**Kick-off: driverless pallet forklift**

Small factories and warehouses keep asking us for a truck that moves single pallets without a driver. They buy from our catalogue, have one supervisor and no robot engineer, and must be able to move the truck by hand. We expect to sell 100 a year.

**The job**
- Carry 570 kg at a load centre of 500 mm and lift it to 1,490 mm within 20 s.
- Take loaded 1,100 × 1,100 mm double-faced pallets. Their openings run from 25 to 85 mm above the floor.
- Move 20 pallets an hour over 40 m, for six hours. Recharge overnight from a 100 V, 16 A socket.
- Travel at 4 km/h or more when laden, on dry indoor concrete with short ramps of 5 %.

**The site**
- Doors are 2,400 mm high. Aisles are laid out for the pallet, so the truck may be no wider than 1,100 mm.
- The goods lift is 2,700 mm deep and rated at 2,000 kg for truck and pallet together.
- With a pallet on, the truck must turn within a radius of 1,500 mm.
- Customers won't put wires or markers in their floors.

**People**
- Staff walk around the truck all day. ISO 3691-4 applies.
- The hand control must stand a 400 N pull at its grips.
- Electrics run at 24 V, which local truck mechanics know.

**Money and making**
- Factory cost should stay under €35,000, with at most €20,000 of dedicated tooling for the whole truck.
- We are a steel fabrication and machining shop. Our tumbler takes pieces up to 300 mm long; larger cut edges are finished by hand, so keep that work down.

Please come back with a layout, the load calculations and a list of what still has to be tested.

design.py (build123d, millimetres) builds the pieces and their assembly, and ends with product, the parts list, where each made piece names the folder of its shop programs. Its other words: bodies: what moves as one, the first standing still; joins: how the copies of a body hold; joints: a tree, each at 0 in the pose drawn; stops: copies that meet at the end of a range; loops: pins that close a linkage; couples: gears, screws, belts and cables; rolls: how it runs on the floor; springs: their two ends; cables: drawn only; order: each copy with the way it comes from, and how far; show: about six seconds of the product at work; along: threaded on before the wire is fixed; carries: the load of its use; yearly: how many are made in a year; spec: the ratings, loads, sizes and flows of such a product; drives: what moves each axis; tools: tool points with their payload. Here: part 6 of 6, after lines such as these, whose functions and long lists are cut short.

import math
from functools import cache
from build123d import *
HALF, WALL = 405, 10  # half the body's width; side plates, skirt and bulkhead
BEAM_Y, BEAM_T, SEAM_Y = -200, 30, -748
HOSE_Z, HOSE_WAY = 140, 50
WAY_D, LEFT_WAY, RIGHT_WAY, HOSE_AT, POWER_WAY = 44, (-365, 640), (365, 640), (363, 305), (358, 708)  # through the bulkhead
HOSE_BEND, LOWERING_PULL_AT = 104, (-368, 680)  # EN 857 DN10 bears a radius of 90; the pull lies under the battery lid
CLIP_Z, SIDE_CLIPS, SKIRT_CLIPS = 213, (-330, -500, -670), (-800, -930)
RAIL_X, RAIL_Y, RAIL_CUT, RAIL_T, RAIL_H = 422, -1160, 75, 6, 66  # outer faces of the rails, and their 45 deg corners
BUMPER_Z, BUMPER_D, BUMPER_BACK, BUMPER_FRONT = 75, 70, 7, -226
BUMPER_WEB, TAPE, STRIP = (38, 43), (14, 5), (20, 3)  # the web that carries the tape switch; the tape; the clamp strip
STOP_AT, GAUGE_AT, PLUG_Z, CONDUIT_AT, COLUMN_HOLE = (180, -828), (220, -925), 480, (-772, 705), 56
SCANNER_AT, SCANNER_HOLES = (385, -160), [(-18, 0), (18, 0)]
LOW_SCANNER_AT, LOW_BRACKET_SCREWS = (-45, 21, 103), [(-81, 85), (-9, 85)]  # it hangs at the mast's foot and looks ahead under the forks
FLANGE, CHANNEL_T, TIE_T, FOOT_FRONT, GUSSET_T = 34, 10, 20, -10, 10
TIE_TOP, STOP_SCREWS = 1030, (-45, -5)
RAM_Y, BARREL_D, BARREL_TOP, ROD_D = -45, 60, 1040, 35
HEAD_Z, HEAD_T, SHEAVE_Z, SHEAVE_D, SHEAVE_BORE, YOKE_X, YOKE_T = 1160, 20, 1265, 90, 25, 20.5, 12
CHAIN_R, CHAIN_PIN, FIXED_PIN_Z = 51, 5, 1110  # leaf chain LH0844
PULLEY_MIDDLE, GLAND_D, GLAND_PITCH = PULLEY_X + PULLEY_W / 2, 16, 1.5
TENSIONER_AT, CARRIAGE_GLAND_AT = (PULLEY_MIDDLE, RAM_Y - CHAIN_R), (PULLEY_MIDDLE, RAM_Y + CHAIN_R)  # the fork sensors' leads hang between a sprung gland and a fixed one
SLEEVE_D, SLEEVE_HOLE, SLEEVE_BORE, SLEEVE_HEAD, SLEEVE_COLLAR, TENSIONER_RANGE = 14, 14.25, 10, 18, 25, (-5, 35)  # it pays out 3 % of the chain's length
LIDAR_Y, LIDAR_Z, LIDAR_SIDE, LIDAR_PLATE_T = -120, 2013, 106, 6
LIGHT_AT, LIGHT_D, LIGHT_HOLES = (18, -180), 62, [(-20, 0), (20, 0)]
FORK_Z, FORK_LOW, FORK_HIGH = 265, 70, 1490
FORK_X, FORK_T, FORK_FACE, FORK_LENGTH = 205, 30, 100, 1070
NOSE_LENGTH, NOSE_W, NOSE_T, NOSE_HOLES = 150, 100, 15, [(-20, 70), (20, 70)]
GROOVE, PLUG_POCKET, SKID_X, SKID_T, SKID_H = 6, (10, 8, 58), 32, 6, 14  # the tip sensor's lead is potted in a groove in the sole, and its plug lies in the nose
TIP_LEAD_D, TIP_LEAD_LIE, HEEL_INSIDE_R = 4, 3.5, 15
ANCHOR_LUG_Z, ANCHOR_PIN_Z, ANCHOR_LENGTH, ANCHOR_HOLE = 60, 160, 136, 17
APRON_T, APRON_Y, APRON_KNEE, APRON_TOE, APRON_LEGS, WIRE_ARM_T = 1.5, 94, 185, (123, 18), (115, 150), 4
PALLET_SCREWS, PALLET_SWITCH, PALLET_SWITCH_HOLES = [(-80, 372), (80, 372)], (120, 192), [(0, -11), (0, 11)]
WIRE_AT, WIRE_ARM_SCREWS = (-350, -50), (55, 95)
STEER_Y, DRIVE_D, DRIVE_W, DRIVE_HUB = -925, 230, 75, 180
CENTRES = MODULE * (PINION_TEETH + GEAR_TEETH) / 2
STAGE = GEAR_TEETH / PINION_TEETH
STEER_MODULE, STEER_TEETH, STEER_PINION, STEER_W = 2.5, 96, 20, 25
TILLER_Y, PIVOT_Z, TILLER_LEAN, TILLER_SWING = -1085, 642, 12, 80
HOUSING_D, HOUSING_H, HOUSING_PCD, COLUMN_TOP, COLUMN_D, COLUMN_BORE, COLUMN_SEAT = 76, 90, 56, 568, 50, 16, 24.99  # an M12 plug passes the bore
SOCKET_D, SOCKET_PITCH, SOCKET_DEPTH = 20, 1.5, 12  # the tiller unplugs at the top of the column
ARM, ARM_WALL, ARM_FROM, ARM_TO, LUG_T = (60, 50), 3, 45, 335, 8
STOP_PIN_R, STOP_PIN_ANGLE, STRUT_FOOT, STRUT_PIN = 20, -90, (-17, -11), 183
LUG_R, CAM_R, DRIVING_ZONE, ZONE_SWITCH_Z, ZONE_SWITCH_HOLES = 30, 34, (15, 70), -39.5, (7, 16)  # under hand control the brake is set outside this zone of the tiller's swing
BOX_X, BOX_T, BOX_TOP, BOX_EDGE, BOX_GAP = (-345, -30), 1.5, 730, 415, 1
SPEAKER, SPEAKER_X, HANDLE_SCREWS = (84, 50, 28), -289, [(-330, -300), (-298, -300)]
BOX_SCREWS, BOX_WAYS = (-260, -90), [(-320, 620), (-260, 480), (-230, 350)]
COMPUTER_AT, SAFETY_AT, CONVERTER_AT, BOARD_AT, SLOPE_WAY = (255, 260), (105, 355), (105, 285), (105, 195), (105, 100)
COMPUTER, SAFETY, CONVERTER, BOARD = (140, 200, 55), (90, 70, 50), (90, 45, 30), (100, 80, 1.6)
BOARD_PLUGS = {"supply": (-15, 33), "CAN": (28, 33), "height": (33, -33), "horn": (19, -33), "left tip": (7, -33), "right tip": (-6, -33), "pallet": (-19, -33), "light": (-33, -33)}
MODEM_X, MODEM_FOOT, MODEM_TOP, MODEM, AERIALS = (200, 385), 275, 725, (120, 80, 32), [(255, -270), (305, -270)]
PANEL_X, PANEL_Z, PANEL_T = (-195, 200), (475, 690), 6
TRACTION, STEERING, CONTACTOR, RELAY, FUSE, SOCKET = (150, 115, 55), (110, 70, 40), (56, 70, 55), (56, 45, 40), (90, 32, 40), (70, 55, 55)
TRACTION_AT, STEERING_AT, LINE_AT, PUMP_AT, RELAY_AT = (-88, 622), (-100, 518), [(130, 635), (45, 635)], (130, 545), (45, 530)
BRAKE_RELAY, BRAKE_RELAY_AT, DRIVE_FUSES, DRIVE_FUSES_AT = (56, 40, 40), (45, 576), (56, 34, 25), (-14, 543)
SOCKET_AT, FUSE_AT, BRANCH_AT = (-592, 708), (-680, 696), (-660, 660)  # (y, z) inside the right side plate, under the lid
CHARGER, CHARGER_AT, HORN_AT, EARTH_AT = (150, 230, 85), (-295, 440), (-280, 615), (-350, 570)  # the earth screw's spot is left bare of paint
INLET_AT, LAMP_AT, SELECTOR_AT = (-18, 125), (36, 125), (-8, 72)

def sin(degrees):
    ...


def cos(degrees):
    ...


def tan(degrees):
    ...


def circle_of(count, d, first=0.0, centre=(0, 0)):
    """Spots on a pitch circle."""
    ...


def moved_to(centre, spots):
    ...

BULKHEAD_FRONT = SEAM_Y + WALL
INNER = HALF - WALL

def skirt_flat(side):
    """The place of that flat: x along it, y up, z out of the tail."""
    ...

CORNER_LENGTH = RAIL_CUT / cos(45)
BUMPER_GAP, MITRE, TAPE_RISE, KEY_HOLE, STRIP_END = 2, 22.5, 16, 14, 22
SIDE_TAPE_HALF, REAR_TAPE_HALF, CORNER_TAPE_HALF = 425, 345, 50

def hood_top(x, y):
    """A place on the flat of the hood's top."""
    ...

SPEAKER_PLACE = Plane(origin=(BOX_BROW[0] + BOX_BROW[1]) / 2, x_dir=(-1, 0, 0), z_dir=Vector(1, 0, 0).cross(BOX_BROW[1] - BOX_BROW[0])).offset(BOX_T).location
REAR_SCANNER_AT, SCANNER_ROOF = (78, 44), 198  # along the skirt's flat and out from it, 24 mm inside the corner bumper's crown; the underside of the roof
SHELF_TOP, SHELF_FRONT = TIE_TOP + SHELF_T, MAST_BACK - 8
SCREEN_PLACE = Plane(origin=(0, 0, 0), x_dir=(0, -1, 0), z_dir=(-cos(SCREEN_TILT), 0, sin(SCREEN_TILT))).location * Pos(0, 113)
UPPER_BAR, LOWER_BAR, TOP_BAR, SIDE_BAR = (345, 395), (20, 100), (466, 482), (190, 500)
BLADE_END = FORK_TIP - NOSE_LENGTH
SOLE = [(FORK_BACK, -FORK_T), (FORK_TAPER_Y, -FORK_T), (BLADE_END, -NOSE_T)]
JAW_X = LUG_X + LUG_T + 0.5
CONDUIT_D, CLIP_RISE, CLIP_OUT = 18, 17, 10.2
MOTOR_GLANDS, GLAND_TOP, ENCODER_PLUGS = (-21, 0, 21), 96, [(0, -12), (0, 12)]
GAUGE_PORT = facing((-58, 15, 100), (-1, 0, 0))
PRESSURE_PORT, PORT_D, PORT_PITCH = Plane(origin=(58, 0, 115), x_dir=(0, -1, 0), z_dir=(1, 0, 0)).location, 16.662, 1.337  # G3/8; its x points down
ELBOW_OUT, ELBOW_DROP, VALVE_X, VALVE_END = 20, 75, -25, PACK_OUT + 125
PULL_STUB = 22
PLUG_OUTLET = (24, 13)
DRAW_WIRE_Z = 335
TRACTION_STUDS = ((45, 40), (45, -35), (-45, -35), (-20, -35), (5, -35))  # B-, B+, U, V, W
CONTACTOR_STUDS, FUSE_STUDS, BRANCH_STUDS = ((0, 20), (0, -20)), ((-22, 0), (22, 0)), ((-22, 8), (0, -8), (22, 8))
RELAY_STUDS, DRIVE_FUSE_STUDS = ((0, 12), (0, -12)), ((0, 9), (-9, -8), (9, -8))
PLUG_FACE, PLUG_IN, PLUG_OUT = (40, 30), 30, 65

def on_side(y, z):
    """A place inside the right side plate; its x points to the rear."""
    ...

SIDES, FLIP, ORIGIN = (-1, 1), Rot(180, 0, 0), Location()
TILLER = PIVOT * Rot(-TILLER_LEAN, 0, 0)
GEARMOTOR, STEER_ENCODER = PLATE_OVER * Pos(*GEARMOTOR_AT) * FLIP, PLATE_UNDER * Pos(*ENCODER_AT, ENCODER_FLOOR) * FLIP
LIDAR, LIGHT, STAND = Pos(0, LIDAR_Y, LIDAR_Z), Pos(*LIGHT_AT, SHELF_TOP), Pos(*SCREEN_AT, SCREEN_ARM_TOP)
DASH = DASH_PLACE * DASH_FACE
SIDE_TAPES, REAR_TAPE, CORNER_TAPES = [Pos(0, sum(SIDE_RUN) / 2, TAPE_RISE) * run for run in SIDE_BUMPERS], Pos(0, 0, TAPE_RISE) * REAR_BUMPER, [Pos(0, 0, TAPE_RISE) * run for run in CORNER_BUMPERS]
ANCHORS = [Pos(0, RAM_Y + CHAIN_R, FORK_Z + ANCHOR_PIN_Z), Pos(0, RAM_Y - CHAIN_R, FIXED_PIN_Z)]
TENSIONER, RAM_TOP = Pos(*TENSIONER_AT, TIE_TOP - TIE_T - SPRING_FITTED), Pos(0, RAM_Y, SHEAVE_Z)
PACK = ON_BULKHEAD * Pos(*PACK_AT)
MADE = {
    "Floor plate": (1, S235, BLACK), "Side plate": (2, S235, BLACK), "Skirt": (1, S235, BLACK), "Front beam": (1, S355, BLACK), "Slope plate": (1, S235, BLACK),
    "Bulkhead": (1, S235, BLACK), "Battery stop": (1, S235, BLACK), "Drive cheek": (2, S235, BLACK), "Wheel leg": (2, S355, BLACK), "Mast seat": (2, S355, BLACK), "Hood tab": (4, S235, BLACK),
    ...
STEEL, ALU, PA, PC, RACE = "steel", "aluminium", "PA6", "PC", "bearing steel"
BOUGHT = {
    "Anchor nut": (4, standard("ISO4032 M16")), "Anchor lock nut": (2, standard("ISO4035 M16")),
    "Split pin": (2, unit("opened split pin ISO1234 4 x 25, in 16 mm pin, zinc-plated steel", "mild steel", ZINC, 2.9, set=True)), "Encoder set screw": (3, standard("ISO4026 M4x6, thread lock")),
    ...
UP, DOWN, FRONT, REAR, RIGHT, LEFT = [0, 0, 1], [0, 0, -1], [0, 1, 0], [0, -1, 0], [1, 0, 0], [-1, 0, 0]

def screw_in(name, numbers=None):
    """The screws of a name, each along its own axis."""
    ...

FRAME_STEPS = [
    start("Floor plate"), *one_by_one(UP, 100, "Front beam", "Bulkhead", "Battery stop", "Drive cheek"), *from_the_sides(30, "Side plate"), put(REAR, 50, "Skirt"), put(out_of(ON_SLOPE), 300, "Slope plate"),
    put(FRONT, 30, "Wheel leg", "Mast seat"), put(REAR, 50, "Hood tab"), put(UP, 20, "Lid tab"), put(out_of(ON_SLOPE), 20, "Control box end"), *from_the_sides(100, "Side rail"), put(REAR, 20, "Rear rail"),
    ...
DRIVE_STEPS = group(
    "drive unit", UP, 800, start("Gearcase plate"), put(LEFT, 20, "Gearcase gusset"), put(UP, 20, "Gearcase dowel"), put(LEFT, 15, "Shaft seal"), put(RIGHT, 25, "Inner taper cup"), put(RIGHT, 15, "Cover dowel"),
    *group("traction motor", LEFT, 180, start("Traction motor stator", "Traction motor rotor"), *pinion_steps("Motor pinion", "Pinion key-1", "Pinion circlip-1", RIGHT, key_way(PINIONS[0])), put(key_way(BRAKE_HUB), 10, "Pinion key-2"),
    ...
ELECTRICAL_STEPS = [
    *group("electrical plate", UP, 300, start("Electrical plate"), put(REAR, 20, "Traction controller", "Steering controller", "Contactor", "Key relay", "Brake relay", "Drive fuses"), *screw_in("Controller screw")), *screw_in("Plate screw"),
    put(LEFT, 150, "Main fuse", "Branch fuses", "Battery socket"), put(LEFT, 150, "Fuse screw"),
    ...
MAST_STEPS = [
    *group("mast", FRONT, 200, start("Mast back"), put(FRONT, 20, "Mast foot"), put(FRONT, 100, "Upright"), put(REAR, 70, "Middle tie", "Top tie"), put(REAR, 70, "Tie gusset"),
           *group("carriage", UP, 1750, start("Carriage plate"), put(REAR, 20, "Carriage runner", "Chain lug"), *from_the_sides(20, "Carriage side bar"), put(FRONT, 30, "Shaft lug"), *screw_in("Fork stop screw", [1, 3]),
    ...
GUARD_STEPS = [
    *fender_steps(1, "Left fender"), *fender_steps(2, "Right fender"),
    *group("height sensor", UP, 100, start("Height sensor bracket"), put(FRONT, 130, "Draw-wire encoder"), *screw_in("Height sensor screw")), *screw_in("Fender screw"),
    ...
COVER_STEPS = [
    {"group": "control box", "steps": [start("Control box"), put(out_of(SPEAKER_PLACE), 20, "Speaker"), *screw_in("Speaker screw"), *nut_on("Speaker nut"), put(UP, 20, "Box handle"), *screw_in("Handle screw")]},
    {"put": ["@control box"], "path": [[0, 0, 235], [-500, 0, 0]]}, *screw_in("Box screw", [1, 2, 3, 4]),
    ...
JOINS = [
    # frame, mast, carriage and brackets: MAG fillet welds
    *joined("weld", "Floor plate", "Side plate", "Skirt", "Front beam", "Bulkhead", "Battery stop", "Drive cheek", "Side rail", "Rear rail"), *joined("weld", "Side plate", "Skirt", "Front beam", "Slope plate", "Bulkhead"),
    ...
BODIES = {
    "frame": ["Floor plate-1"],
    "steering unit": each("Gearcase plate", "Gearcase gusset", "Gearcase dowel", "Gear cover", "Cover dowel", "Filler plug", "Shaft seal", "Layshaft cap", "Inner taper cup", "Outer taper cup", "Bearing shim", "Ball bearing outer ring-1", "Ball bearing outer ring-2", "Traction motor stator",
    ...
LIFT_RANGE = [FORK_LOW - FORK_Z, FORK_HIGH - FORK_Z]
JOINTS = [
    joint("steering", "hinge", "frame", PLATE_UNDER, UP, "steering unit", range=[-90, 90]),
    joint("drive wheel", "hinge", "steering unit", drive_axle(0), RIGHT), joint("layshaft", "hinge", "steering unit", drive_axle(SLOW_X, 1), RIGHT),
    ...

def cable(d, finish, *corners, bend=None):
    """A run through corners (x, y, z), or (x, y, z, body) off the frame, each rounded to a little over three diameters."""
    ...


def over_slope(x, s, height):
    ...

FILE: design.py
def stud(centre, spot):
    """A power terminal on the electrical plate."""
    return centre[0] + spot[0], STUD_Y, centre[1] + spot[1]


def signal(k, out=30):
    """The way into pin group k of the traction controller's signal plug."""
    x, z = TRACTION_AT[0] - 48 + 15 * (k % 6), TRACTION_AT[1] + 18 - 20 * (k // 6)
    return (x, FACE_Y - out, z), (x, FACE_Y, z)


def board_plug(name, rise=60):
    """The way down into a plug on the interface board."""
    x, s = moved_to(BOARD_AT, [BOARD_PLUGS[name]])[0]
    return over_slope(-x, s, rise), over_slope(-x, s, 18)


def through_grommet(side, way, k, out=25):
    """From outside the control box to its inside, as cable k of the seven that a grommet takes."""
    (y, z), x = [*circle_of(6, 15, 0, BOX_WAYS[way]), BOX_WAYS[way]][k], BOX_X[side > 0]
    return (x + side * out, y, z), (x - side * 16, y, z)


def through_bulkhead(side, k, *ys):
    """Spots on the line of cable k of the six that a side's grommet takes; the first two lie low."""
    x, z = circle_of(6, 24, 240, RIGHT_WAY if side > 0 else LEFT_WAY)[k]
    return [(x, y, z) for y in ys]


def under_slope(side, k, rise):
    """From the hood past the battery, and up through the slope plate into the control box."""
    spots = circle_of(6, 22, 0, SLOPE_WAY) + circle_of(3, 5, 30, SLOPE_WAY)
    way, (u, s) = through_bulkhead(side, k, -790, -700), spots[k + 3 * (side > 0 or k > 2)]
    return *way, (way[0][0], -480, 570 + 12 * k), over_slope(-u, s, -60 - 12 * k), over_slope(-u, s, rise)


def safe_input(k):
    """Over the units in the control box, and down into input k of the safety controller."""
    rise, s = 64 + 5 * k, 345 + 10 * k
    return over_slope(-148, 130, rise), over_slope(-148, s, rise), over_slope(-120, s, rise), over_slope(-120, s, SAFETY[2])


def relay_terminal(k, out):
    """The way into terminal k on the face of the brake relay."""
    x, y, z = BRAKE_RELAY_AT[0] - 10 + 10 * k, SEAM_Y - PANEL_T - BRAKE_RELAY[2], BRAKE_RELAY_AT[1] - 14
    return (x, y - out, z), (x, y, z)


def side_stud(centre, spot):
    """A terminal of a fuse under the lid."""
    return tuple((on_side(*centre) * Pos(*spot, FUSE[2] + 8)).position)


RED, DARK, GREY, PALE, ORANGE, EARTH = "#b81c1c rubber", "black rubber", "#77797d rubber", "#d8d2b4 rubber", "#e0701c rubber", "#7fb81c rubber"
FACE_Y = SEAM_Y - PANEL_T - TRACTION[2]
STUD_Y, CONDUIT_X, LOW_Z = FACE_Y - 8, HALF + CLIP_OUT, CLIP_Z + CLIP_RISE
MINUS, PLUS, *PHASES = (stud(TRACTION_AT, spot) for spot in TRACTION_STUDS)
(LINE_IN, LINK_OUT), (LINK_IN, LINE_OUT), (PUMP_OUT, PUMP_IN) = ([stud(centre, spot) for spot in CONTACTOR_STUDS] for centre in (*LINE_AT, PUMP_AT))
KEY_IN, KEY_OUT = ((RELAY_AT[0] + x, SEAM_Y - PANEL_T - RELAY[2] - 8, RELAY_AT[1] + z) for x, z in RELAY_STUDS)
FUSE_IN, FUSE_OUT = (side_stud(FUSE_AT, spot) for spot in FUSE_STUDS)
CONTROL_FUSE, CHARGE_FUSE, BRANCH_IN = (side_stud(BRANCH_AT, spot) for spot in BRANCH_STUDS)
TAP_IN, STEERING_FUSE, COIL_FUSE = ((DRIVE_FUSES_AT[0] + x, SEAM_Y - PANEL_T - DRIVE_FUSES[2] - 8, DRIVE_FUSES_AT[1] + z) for x, z in DRIVE_FUSE_STUDS)
HOSE_END, VALVE_TIP = (tuple((PACK * place).position) for place in (PRESSURE_PORT * Pos(ELBOW_DROP, 0, ELBOW_OUT), Pos(VALVE_X, 0, VALVE_END)))
STEERING_PLUGS = [tuple((STEER_ENCODER * Pos(*spot, -64)).position) for spot in ENCODER_PLUGS]
PLUG_END, SOCKET_REAR = INNER - SOCKET[2] - PLUG_OUT, SOCKET_AT[0] - SOCKET[0] / 2 + 12
TURNING, LIFTED, SWIVELLING = "steering unit", "carriage", "tiller column"
PULLEY_R = 48.2
TILLER_LANE, TILLER_BOW = 14, PLUG_OUTLET[0] + 25  # the head's lead runs in front of the gas spring, and bows round into its plug
TILLER_SLACK = [(x, TILLER_LANE, z) for x, z in ((-32, 250), (32, 190), (-32, 130), (0, 95))]  # it lies in waves inside the arm, which pay out as the tiller swings down


def wrapped(x, r):
    """Half a turn over the ram's head, from the rear to the front."""
    return [(x, RAM_Y + r / cos(15) * cos(angle), SHEAVE_Z + r / cos(15) * sin(angle), "ram") for angle in range(165, 0, -30)]


def over_pulley(k):
    """From the control box in a slack loop to the tensioner's gland, through its sleeve and over the pulley."""
    (x, y), foot = circle_of(3, 4.7, 90, TENSIONER_AT)[k], TENSIONER.position.Z - SLEEVE_HEAD
    return (*through_grommet(1, 2, 3 + k, 85 + 5 * k)[::-1], (x + 5 * k, -225, 800), (x + 5 * k, -160, 830), (x + 5 * k, -150, 750), (x, y, 760), (x, y, foot - 60, "tensioner"), (x, y, TIE_TOP + 50, "tensioner"),
            *wrapped(PULLEY_MIDDLE + 2.4 * (x - PULLEY_MIDDLE), PULLEY_R))


def below_gland(k):
    x, y = circle_of(3, 4.7, 90, CARRIAGE_GLAND_AT)[k]
    return [(x, y, ANCHOR_LUG_Z + 120), (x, y, ANCHOR_LUG_Z - 35 - 6 * k)]


def on_carriage(*spots):
    return [(x, y, z + FORK_Z, LIFTED) for x, y, z in spots]


def along_fork(side, k):
    """Under the carriage's lower bar to a fork's heel, and along the groove in its sole to the sensor's plug."""
    x, lie = side * FORK_X, TIP_LEAD_LIE
    return on_carriage(*below_gland(k)[:1], (*below_gland(k)[1][:2], 12), (PULLEY_MIDDLE + side * 4, 60, 12), (x, 60, 12), (x, 60, lie - FORK_T), *((x, y, z + lie) for y, z in SOLE[1:]),
                       (x, BLADE_END + PLUG_POCKET[2] - 20, lie - NOSE_T), (x, BLADE_END + PLUG_POCKET[2] - 3, -NOSE_T - 1))


def along_skirt(side):
    """Down the slope's edge and along the clips to a rear scanner."""
    x, plug = side * CONDUIT_X, skirt_flat(side) * Pos(side * (REAR_SCANNER_AT[0] + 25), 178, REAR_SCANNER_AT[1] - 12)
    return (x + side * 5, -320, 385), (x, -203, LOW_Z), (x, -965, LOW_Z), (side * 452, -1030, 192), tuple(plug.position)


def tape_end(place, along):
    return tuple((place * Pos(0, BUMPER_WEB[1] + TAPE[1] / 2, along)).position)


def along_rail(side):
    """On top of a side rail and its corner, from the front."""
    x, y, z = RAIL_X - RAIL_T / 2, RAIL_Y + RAIL_T / 2, BUMPER_Z + RAIL_H / 2 + 2.5
    return [(side * x, BUMPER_FRONT + 14, z), (side * x, y + RAIL_CUT, z), (side * (x - RAIL_CUT), y, z)]

# Rails
#   24 V power   battery, 200 Ah, through its 320 A plug, the 250 A fuse and two 300 A line contactors in series; 50 mm2 leads,
#                170 A with all motors at their rating and 360 A for seconds; plug and fuses lie under the battery lid
#   24 V key     10 A fuse and key relay, which the selector closes: the converter, and the key inputs and precharge of both motor
#                controllers; 'off' leaves nothing on. A low battery only locks out lifting, so the truck still lowers and drives
#   24 V coils   7.5 A fuse at the tap behind the contactors, then both channels of the brake relay: brake and lowering valve, 2.5 A
#   24 V control isolated converter, 6 A: computer, safety controller, interface board, sensors, screen, speaker and lamps
#   100 V mains  inlet to the charger, 16 A, with an earth wire to its own screw on the bulkhead; the charger gives 45 A through the 60 A fuse
# Traction motor    traction controller, three 16 mm2 flying leads, 180 A peak; they twist over 290 mm above the steering gear's bore
# Brake, encoder    the coil (1.3 A) lies between the brake relay and the traction controller's output; the encoder has one lead to the
#                   traction controller and one to the safety controller, all through the same bore
# Steering motor    steering controller behind its 50 A fuse, 50 A peak, with its encoder and the straight-ahead switch; one lead from the traction
#                   controller's plug brings it CAN and key supply, and takes back its fault contact
# Pump motor        pump contactor, 130 A peak; the traction controller drives its coil and, through the brake relay, the lowering valve
# Pressure sensor   traction controller: over 600 kg it stops the lift and lets the load only down, and with any load it limits the speed
# Tiller            head (CAN) and zone switch share the plug on the column; with the swivel encoder they go to the traction controller
# Stop circuit      button, bumper tapes, flap switches, five scanners and the charger's interlock go to the safety controller; each of its
#                   two channels feeds one line contactor and one coil of the brake relay, and reads their mirror contacts. Either channel
#                   cuts the motors and opens the brake's and the valve's leads, whatever the traction controller and its capacitors do
# Field sets        the safety controller reads mode, speed, steering angle and fork height on two channels each, and picks the scanners'
#                   fields by them. Lowered blades are cut out of the low field; it shrinks onto a pallet only under 0.3 m/s with the wheel
#                   straight, and by hand the fields are off while button, bumpers and belly switch stay on (ISO 3691-4)
# Without power     a pull under the battery lid lowers the load; the brake has a release lever under the hood
# Computer          lidar, pallet camera, screen and router by Ethernet; speaker; interface board and, through the main conduit, both controllers by CAN
# Hood              the leads of stop button, gauge and screen and the conduit part at keyed plugs, which aren't drawn
# Interface board   stack light and horn outputs; fork tip sensors, pallet switch and draw-wire encoder
CABLES = [
    # the leaf chain, LH0844, from the carriage over the ram's sheave to the mast
    cable(12, "#55575b steel", (*ANCHORS[0].position, LIFTED), *wrapped(0, CHAIN_R)[::-1], tuple(ANCHORS[1].position), bend=CHAIN_R),
    cable(17, DARK, HOSE_END, *((HOSE_AT[0], y, HOSE_AT[1]) for y in (HOSE_END[1], -385)), (0, -385, HOSE_Z), (0, RAM_Y - BARREL_D / 2 + 13, HOSE_Z), bend=HOSE_BEND),  # hydraulic hose EN 857 1SC DN10, 180 bar
    cable(5, DARK, *((LOWERING_PULL_AT[0], y, LOWERING_PULL_AT[1]) for y in (BULKHEAD_FRONT - PULL_STUB, -905)), (-250, -982, 680), (150, -982, 680), (VALVE_TIP[0], -1010, 560), (VALVE_TIP[0], -1015, VALVE_TIP[2]), VALVE_TIP,
          bend=50),  # pull cable for hand lowering
    cable(1.2, STEEL, (*WIRE_AT, DRAW_WIRE_Z + 55), (*WIRE_AT, FORK_Z + SIDE_BAR[1] + WIRE_ARM_T, LIFTED)),  # draw wire
    # power
    cable(13, RED, (21, -648, 663), (21, -648, 712), (130, -602, 708), (PLUG_END, -602, 708)), cable(13, DARK, (-21, -648, 663), (-21, -648, 712), (40, -582, 712), (PLUG_END, -582, 708)),
    cable(13, RED, (FUSE_IN[0], SOCKET_REAR, FUSE_IN[2]), FUSE_IN), cable(6, RED, FUSE_OUT, BRANCH_IN),
    cable(13, RED, FUSE_OUT, (351, -732, 700), (351, -796, 700), (185, -796, 712), (140, -820, 700), LINE_IN), cable(13, RED, LINK_OUT, LINK_IN), cable(13, RED, LINE_OUT, PLUS), cable(10, RED, LINE_OUT, PUMP_IN),
    cable(13, DARK, (360, SOCKET_REAR, 719), (360, -798, 719), (290, -798, 740), (10, -798, 740), (-35, -822, 720), MINUS),
    cable(10, RED, PUMP_OUT, (205, -822, 600), (205, -822, 735), (260, -822, 690)),
    cable(10, DARK, (310, -822, 690), (310, -822, 742), (250, -872, 742), (-10, -872, 742), MINUS),
    cable(6, RED, PLUS, (TAP_IN[0], STUD_Y, TAP_IN[2]), TAP_IN), cable(5, RED, STEERING_FUSE, (-57, *STEERING_FUSE[1:])), cable(5, DARK, MINUS, (-15, -830, 620), (-15, -830, 520), (-63, -794, 520)),
    cable(3, RED, COIL_FUSE, (12, COIL_FUSE[1], 566), (29, COIL_FUSE[1], 566)), cable(4, DARK, *relay_terminal(0, 42)[::-1], (-30, -842, 600), *signal(8, 33)),
    *(cable(9, ORANGE, start, (start[0], -880, start[2]), (start[0], -870, 730), (0, STEER_Y + y, 730), (0, STEER_Y + y, 692), (0, STEER_Y + y, DRIVE_D / 2 + 2 * CENTRES + GLAND_TOP, TURNING))
      for start, y in zip(PHASES, MOTOR_GLANDS)),
    # key switch
    cable(5, RED, CONTROL_FUSE, (CONTROL_FUSE[0], -640, 638), *through_bulkhead(1, 5, -725, -910), (110, -910, 590), (KEY_IN[0], -850, KEY_IN[2]), KEY_IN),
    cable(3, RED, KEY_OUT, (20, -842, 518), (-5, -850, 600), (-60, -850, 650), *signal(1, 41)),
    cable(4, GREY, tuple((DASH * Pos(SELECTOR_AT[0] + 5, SELECTOR_AT[1], -34)).position), tuple((DASH * Pos(SELECTOR_AT[0] + 5, SELECTOR_AT[1], -52)).position), (-203, -940, 560), (-203, -860, 545), (12, -860, 530),
          (12, -780, 530), (29, -780, 530)),
    cable(3, DARK, (29, -768, 516), (8, -768, 516), (8, -768, 640), (-4, -826, 655), MINUS),
    cable(8, ORANGE, (-143, -778, 518), (-200, -778, 518), (-200, -850, 725), (-145, STEER_Y, 725), (-145, STEER_Y, 689)),
    cable(9, GREY, tuple((DASH * Pos(*INLET_AT, -25)).position), tuple((DASH * Pos(*INLET_AT, -70)).position), (-300, -900, 600), (-300, -800, 600), (-300, -800, 555)),  # mains, three cores
    cable(4, EARTH, tuple((DASH * Pos(INLET_AT[0], INLET_AT[1] + 10, -25)).position), tuple((DASH * Pos(INLET_AT[0], INLET_AT[1] + 10, -70)).position), (-330, -880, 610), (-335, -775, 608),
          (EARTH_AT[0], SEAM_Y - 2.8, EARTH_AT[1] + 36), (EARTH_AT[0], SEAM_Y - 2.8, EARTH_AT[1] + 19)),
    cable(6, RED, (-255, -780, 555), (-255, -800, 600), (-215, -835, 700), (10, -835, 700), (110, -897, 700), *through_bulkhead(1, 4, -897, -725), (CHARGE_FUSE[0], -700, 651), CHARGE_FUSE),
    cable(6, DARK, (-270, -810, 555), (-262, -825, 610), (-215, -825, 690), (-70, -825, 690), MINUS),
    # drive bay
    cable(5, GREY, (-143, -772, 540), (-178, -772, 540), (-178, -835, 640), *signal(0, 26)),  # the steering controller's CAN, key supply and fault contact
    cable(5, DARK, *relay_terminal(1, 70)[::-1], (-24, -895, 590), (-24, STEER_Y + 6, 560), (-24, STEER_Y + 6, 389, TURNING), (-130, STEER_Y + 6, 389, TURNING), (-130, STEER_Y + 6, 371, TURNING)),
    cable(5, GREY, *signal(9)[::-1], (-40, -905, 625), (-24, STEER_Y - 6, 600), (-24, STEER_Y - 6, 386, TURNING), (-156, STEER_Y - 6, 382, TURNING), (-156, STEER_Y - 6, 327, TURNING)),
    cable(5, GREY, STEERING_PLUGS[0], (*STEERING_PLUGS[0][:2], 550), (50, -850, 500), (-20, -785, 500), (-57, -785, 500)), cable(4, GREY, (0, -820, 500), (0, -820, 518), (-30, -772, 512), (-57, -772, 512)),
    cable(7, DARK, *((*(TILLER * Pos(*spot)).position, "tiller") for spot in ((0, 6, ARM_TO + 15), (0, 6, ARM_TO - 50), *TILLER_SLACK, (0, TILLER_LANE, 6))),
          *((-1.5, TILLER_Y + y, PIVOT_Z + z, SWIVELLING) for y, z in ((TILLER_BOW, -9.5), (TILLER_BOW, -49), (PLUG_OUTLET[0], -49)))),
    cable(3, DARK, *((x, TILLER_Y + y, PIVOT_Z + z, SWIVELLING) for x, y, z in ((JAW_X - 4, 21, ZONE_SWITCH_Z), (JAW_X - 4, 38, ZONE_SWITCH_Z), (3.7, 40, -49), (3.7, PLUG_OUTLET[0], -49)))),
    cable(7, DARK, (0, TILLER_Y, COLUMN_TOP - SOCKET_DEPTH, SWIVELLING), (0, TILLER_Y, COLUMN_TOP - 40, SWIVELLING), (0, TILLER_Y, 385), (100, -1064, 385), (100, -1064, 490), (60, -890, 640), *signal(5, 45)),
    cable(4, GREY, tuple((PACK * GAUGE_PORT * Pos(0, 0, 46)).position), (155, -848, 500), (90, -880, 600), (0, -866, 632), *signal(2, 52)),
    cable(4, GREY, (15, TILLER_Y + 15, 433), (35, TILLER_Y + 24, 433), (88, -1064, 433), (88, -1064, 490), (45, -885, 622), *signal(11, 36)),
    cable(4, DARK, *((VALVE_TIP[0], -905, VALVE_TIP[2] + rise) for rise in (18, 60)), (150, -885, 570), *relay_terminal(2, 80)),
    cable(3, DARK, (114, -790, 545), (90, -790, 545), (90, -850, 560), (-30, -888, 610), *signal(7, 30)),
    cable(4, GREY, tuple((hood_top(*GAUGE_AT) * Pos(0, 0, -36)).position), (220, -923, 690), (60, -900, 680), *signal(3, 60)),
    cable(4, GREY, tuple((DASH * Pos(*SELECTOR_AT, -34)).position), tuple((DASH * Pos(*SELECTOR_AT, -52)).position), (-215, -960, 620), (-200, -880, 625), *signal(6)),
    cable(4, GREY, tuple((DASH * Pos(*LAMP_AT, -30)).position), tuple((DASH * Pos(*LAMP_AT, -46)).position), (-240, -935, 560), (-240, -870, 530), (-240, -833, 530)),
    # from the hood to the control box
    cable(CONDUIT_D, DARK, (-125, -782, 679.5), (-125, -782, 742), (-225, -778, 742), (-310, *CONDUIT_AT), (-486, *CONDUIT_AT), (-CONDUIT_X - 25, -725, 592), (-CONDUIT_X, -640, 592), (-CONDUIT_X, -440, 592),
          (-CONDUIT_X, -320, 620), (-105, -320, 620), over_slope(-105, 370, 50)),
    cable(5, DARK, tuple((hood_top(*STOP_AT) * Pos(0, 0, -47)).position), (180, -826, 700), (200, -885, 675), *through_bulkhead(1, 0, -885), *under_slope(1, 0, 45), over_slope(-40, 150, 45), over_slope(-40, 350, 45),
          over_slope(-72, 350, 45)),
    *(cable(4, ORANGE, (x + 16, -785, z), (x + 44, -785, z), (x + 44, y, z), *through_bulkhead(1, k, y), *under_slope(1, k, 40 - 9 * k), over_slope(-40, 145, 40 - 9 * k), over_slope(-40, 360, 40 - 9 * k),
            over_slope(-72, 360, 40 - 9 * k)) for k, (x, _), y, z in ((1, LINE_AT[0], -895, 630), (2, LINE_AT[1], -903, 662))),  # the two channels to the line contactors
    cable(4, ORANGE, (114, -775, 610), (92, -775, 610), (92, -775, 572), (61, -775, 572)), cable(4, ORANGE, (61, -785, 612), (80, -785, 612), (80, -785, 585), (61, -785, 585)),  # and on to the brake relay
    *(cable(4, ORANGE, *route, *through_bulkhead(-1, 3 + k, route[-1][1]), *under_slope(-1, 3 + k, 42 + 4 * k), *safe_input(k)) for k, route in enumerate((  # steering angle, speed and mode
        [STEERING_PLUGS[1], (*STEERING_PLUGS[1][:2], 570), (60, -968, 660), (-200, -975, 665), (-300, -885, 660)],
        [(-156, STEER_Y + 14, 323, TURNING), (-156, STEER_Y + 14, 384, TURNING), (-22, STEER_Y + 16, 386, TURNING), (-22, STEER_Y + 16, 540), (-75, -900, 560), (-110, -868, 650), (-260, -868, 655)],
        [*(tuple((DASH * Pos(SELECTOR_AT[0] - 6, SELECTOR_AT[1], -deep)).position) for deep in (34, 52)), (-280, -945, 575), (-360, -900, 630)]))),
    cable(7, DARK, KEY_OUT, (45, -838, 518), (70, -850, 660), (0, -850, 675), (-200, -850, 675), *through_bulkhead(-1, 0, -850), *under_slope(-1, 0, 30), over_slope(-170, 140, 22), over_slope(-170, 285, 22), over_slope(-138, 285, 22)),
    cable(4, DARK, (-320, -770, 615), (-340, -770, 615), (-340, -812, 607), *through_bulkhead(-1, 1, -812), *under_slope(-1, 1, 44), *board_plug("horn", 44)),
    cable(4, GREY, (-353, -826, 555), *through_bulkhead(-1, 2, -826), *under_slope(-1, 2, 56), over_slope(-184, 150, 30), over_slope(-184, 372, 30), over_slope(-138, 372, 30)),  # the charger's interlock
    cable(2.5, DARK, tuple((SPEAKER_PLACE * Pos(SPEAKER[0] / 2 - 12, 0, 15)).position), tuple((SPEAKER_PLACE * Pos(85, 0, 15)).position), *((x, BOX_WAYS[0][0] + 10.5, BOX_WAYS[0][1]) for x in (-374, -320)),
          over_slope(-315, 345, 90), over_slope(-315, 345, 55)),
    # inside the control box
    cable(5, DARK, over_slope(-138, 275, 12), over_slope(-197, 275, 12)), cable(4, DARK, over_slope(-90, 262.5, 27), *board_plug("supply", 36)), cable(5, DARK, over_slope(-105, 307.5, 15), over_slope(-105, 320, 15)),
    cable(5, GREY, over_slope(-138, 355, 35), over_slope(-197, 350, 35)), cable(5, GREY, over_slope(-197, 228, 40), *board_plug("CAN", 40)),
    # guards
    cable(CONDUIT_D, DARK, over_slope(-120, 320, 38), (-120, -260, 480), (-CONDUIT_X - 5, -260, 480), *along_skirt(-1)),
    cable(CONDUIT_D, DARK, over_slope(-99, 320, 38), (-99, -260, 480), (CONDUIT_X + 5, -260, 480), *along_skirt(1)),
    *(cable(4, DARK, *route, *through_grommet(side, 2, k), over_slope(x, 125, 40 + 5 * k), over_slope(x, 330 + 6 * k, 40), over_slope(face, 330 + 6 * k, 40))
      for side, x, face in ((-1, -178, -138), (1, -50, -72))
      for k, route in enumerate((
          [(side * SCANNER_AT[0], SCANNER_AT[1] - 25, 246), (side * SCANNER_AT[0], -199, 246), (side * SCANNER_AT[0], -204, 350)],
          [(side * 377, 15, 216), (side * 377, -195, 216), (side * 412, -195, 250), (side * 400, -215, 356)],
          [*(tape_end(SIDE_TAPES[side > 0], SIDE_TAPE_HALF + out) for out in (0, 22)), (side * 430, -203, 290), (side * 405, -225, 362)])[:3 if side < 0 else 2])),
    cable(4, PALE, *(tape_end(SIDE_TAPES[1], SIDE_TAPE_HALF + out) for out in (0, 22)), *along_rail(1), *along_rail(-1)[::-1], (-420, -212, 290), (-400, -238, 368), *through_grommet(-1, 2, 3),
          over_slope(-178, 125, 55), over_slope(-178, 348, 40), over_slope(-138, 348, 40)),  # the tapes' loop comes back along the top of the rails
    cable(4, DARK, (LOW_SCANNER_AT[0] + 25, LOW_SCANNER_AT[1], 71), (45, LOW_SCANNER_AT[1], 68), (45, -188, 68), (45, -188, 330), *through_grommet(1, 2, 6, 45), over_slope(-58, 125, 58), over_slope(-58, 322, 46),
          over_slope(-72, 326, 46)),
    *(cable(4, DARK, tape_end(corner, end * CORNER_TAPE_HALF), tape_end(corner, end * (CORNER_LENGTH / 2 + BUMPER_WEB[1] * tan(MITRE))), tape_end(*neighbour))  # the tapes are in series
      for side, corner in zip(SIDES, CORNER_TAPES) for end, neighbour in ((side, (SIDE_TAPES[side > 0], -SIDE_TAPE_HALF)), (-side, (REAR_TAPE, side * REAR_TAPE_HALF)))),
    cable(5, DARK, (-452, -75, DRAW_WIRE_Z), (-472, -75, DRAW_WIRE_Z), (-472, -200, 340), *through_grommet(-1, 2, 4, 45), over_slope(-190, 115, 45), *board_plug("height", 45)),
    cable(4, ORANGE, (-452, -87, DRAW_WIRE_Z), (-480, -87, DRAW_WIRE_Z), (-480, -205, 340), *through_grommet(-1, 2, 5, 55), *safe_input(3)),  # fork height
    # mast
    *(cable(5.5, DARK, (x, LIDAR_Y - 66, LIDAR_Z + 16), (x, LIDAR_Y - 92 + x / 4, LIDAR_Z + 16), (110, -200 + x / 4, LIDAR_Z + 12), (165, -160 + x / 4, 2010), (186, -128 + x / 4, 1975),
            (190, -104 + x / 4, 1915), (171.5, y, 1840), (171.5, y, 760), (171.5, y - 60, 690),
            *through_grommet(1, 0, k, 70), over_slope(-215 + x / 2, 340, 110), over_slope(-215 + x / 2, 340, 55)) for k, (x, y) in enumerate(((-20, -68), (20, -76)))),
    cable(6, DARK, tuple((STAND * SCREEN_PLACE * Pos(-70, -40)).position), tuple((STAND * SCREEN_PLACE * Pos(-70, -40, -35)).position), (-235, -602, 1044), (-197, -420, 1044), (-150, -325, 1044), (-75, -330, 1044),
          (-20, -300, 800), *through_grommet(1, 0, 2, 40), over_slope(-245, 340, 120), over_slope(-245, 340, 55)),
    cable(6, DARK, (*LIGHT_AT, SHELF_TOP), (*LIGHT_AT, 800), *through_grommet(1, 0, 5, 50), *board_plug("light", 110)),
    *(cable(4, DARK, *board_plug(name, 50)[::-1], *over_pulley(k), *route) for k, (name, route) in enumerate(zip(("left tip", "right tip", "pallet"), (
        along_fork(-1, 0), along_fork(1, 1), on_carriage(*below_gland(2), (60, 80, 8), (95, 78, 100), (PALLET_SWITCH[0], 78, 135), (PALLET_SWITCH[0], 78, PALLET_SWITCH[1] - 18)))))),
    # router and camera
    cable(5.5, GREY, (245, -340, 640), (200, -335, 640), *through_grommet(1, 0, 3, 90), over_slope(-275, 340, 130), over_slope(-275, 340, 55)),
    cable(5.5, GREY, (430, -522, 575), (430, -330, 575), (380, -290, 580), *through_grommet(1, 0, 4, 110), over_slope(-295, 340, 100), over_slope(-295, 340, 55)),
    *(cable(3, DARK, (x, y, MODEM_TOP - 10), (x, y, 700), (x + 12, -340, 700), (x + 12, -340, 680)) for x, y in AERIALS),
]

product = {
    "name": "Driverless counterbalanced pallet forklift",
    "yearly": 100,
    "pieces": {**{name: {"folder": name.lower().replace(" ", "_"), "material": material, "finish": finish} for name, (_, material, finish) in MADE.items()}, **{name: entry for name, (_, entry) in BOUGHT.items()}},
    "bodies": BODIES,
    "joins": JOINS,
    "joints": JOINTS,
    "stops": [{"joint": "lift", "at": LIFT_RANGE[0], "between": ["Carriage runner-1", "Mast foot-1"]}, {"joint": "lift", "at": LIFT_RANGE[1], "between": ["Mast roller-2", "Mast stop-1"]},
              *({"joint": "tensioner", "at": end, "between": [piece, "Middle tie-1"]} for end, piece in zip(TENSIONER_RANGE, ("Sleeve circlip-1", "Tensioner sleeve-1"))),
              *({"joint": "tiller swivel", "at": end, "between": ["Tiller column-1", "Tiller housing-1"]} for end in (-90, 90)),
              *({"joint": "tiller", "at": end, "between": ["Tiller lug-1", "Tiller stop pin-1"]} for end in (0, TILLER_SWING))],
    "springs": [{"copy": "Tensioner spring-1", "from": ["tensioner", list(TENSIONER.position)], "to": ["frame", [*TENSIONER_AT, TIE_TOP - TIE_T]]}],
    "loops": [{"between": ["spring tube", "tiller"], "at": list((TILLER * Pos(0, 0, STRUT_PIN)).position), "axis": RIGHT}],
    "couples": [{"follows": "layshaft", "drive": "drive wheel", "ratio": -STAGE, "between": ["Layshaft-1", "Drive gear-1"]},
                {"follows": "traction rotor", "drive": "layshaft", "ratio": -STAGE, "between": ["Motor pinion-1", "Drive gear-2"]},
                *({"follows": name, "drive": "steering", "ratio": -STEER_TEETH / STEER_PINION, "between": [f"{name.capitalize()}-1", "Steering gear-1"]} for name in ("steering pinion", "encoder pinion")),
                {"follows": "ram", "drive": "lift", "ratio": 0.5, "cable": True},
                *({"follows": f"mast roller {k + 1}", "drive": "lift", "friction": True, "between": [f"Mast roller-{k + 1}", f"Upright-{k // 2 + 1}"]} for k in range(4))],  # idlers: the load presses them on the flanges
    "rolls": {"along": FRONT, "wheels": [["drive wheel", "Drive tyre-1"], ["left wheel", "Load tyre-1"], ["right wheel", "Load tyre-2"]], "driven_by": "drive wheel"},
    "drives": [{"joint": "drive wheel", "by": ["Traction motor stator-1", "Traction motor rotor-1"], "rated": 105, "peak": 300, "speed": 692, "brake": True},  # 5 km/h
               {"joint": "steering", "by": ["Steering gearmotor-1", "Steering gearmotor shaft-1"], "rated": 155, "peak": 310, "speed": 110, "brake": False},
               {"joint": "lift", "by": ["Lift cylinder barrel-1", "Lift cylinder rod-1"], "rated": 7200, "peak": 7600, "speed": 100, "brake": True}],  # at the forks, up to the relief valve's 78 bar; the brake is the pack's check valve
    "tools": [{"on": "Fork-1", "at": [-FORK_X, FORK_FACE + 500, FORK_Z], "payload_kg": 570}],  # both forks share it
    "carries": [{"on": ["Fork-1", "Fork-2"], "newtons": 5600}],
    "cables": CABLES,
    # all weldments are finished and painted before anything is fitted to them, and the chain and cables are laid as their ends go in
    "order": [*FRAME_STEPS, *DRIVE_STEPS, *screw_in("Drive plate screw"), *ELECTRICAL_STEPS, *MAST_STEPS, *GUARD_STEPS, *COVER_STEPS],
    "show": [{"move": {"lift": -170}, "seconds": 0.7}, {"move": {"drive wheel": -300}, "seconds": 1.3}, {"move": {"lift": 1200}, "seconds": 2}, {"move": {"lift": 0, "drive wheel": 0}, "seconds": 1.8},
             {"move": {"steering": 60, "tiller": 45, "tiller swivel": 60}, "seconds": 1}, {"move": {"steering": 0, "tiller": 0, "tiller swivel": 0}, "seconds": 0.8}],
    "spec": {"size": [985, 2400, 2130], "grams": 1034000, "volts": 24,
             "loads": [{"joint": "tiller", "newtons": 400}, {"joint": "tiller swivel", "newtons": 400}, {"joint": "drive wheel", "newton_metres": 300}, {"joint": "steering", "newton_metres": 310}]},
}
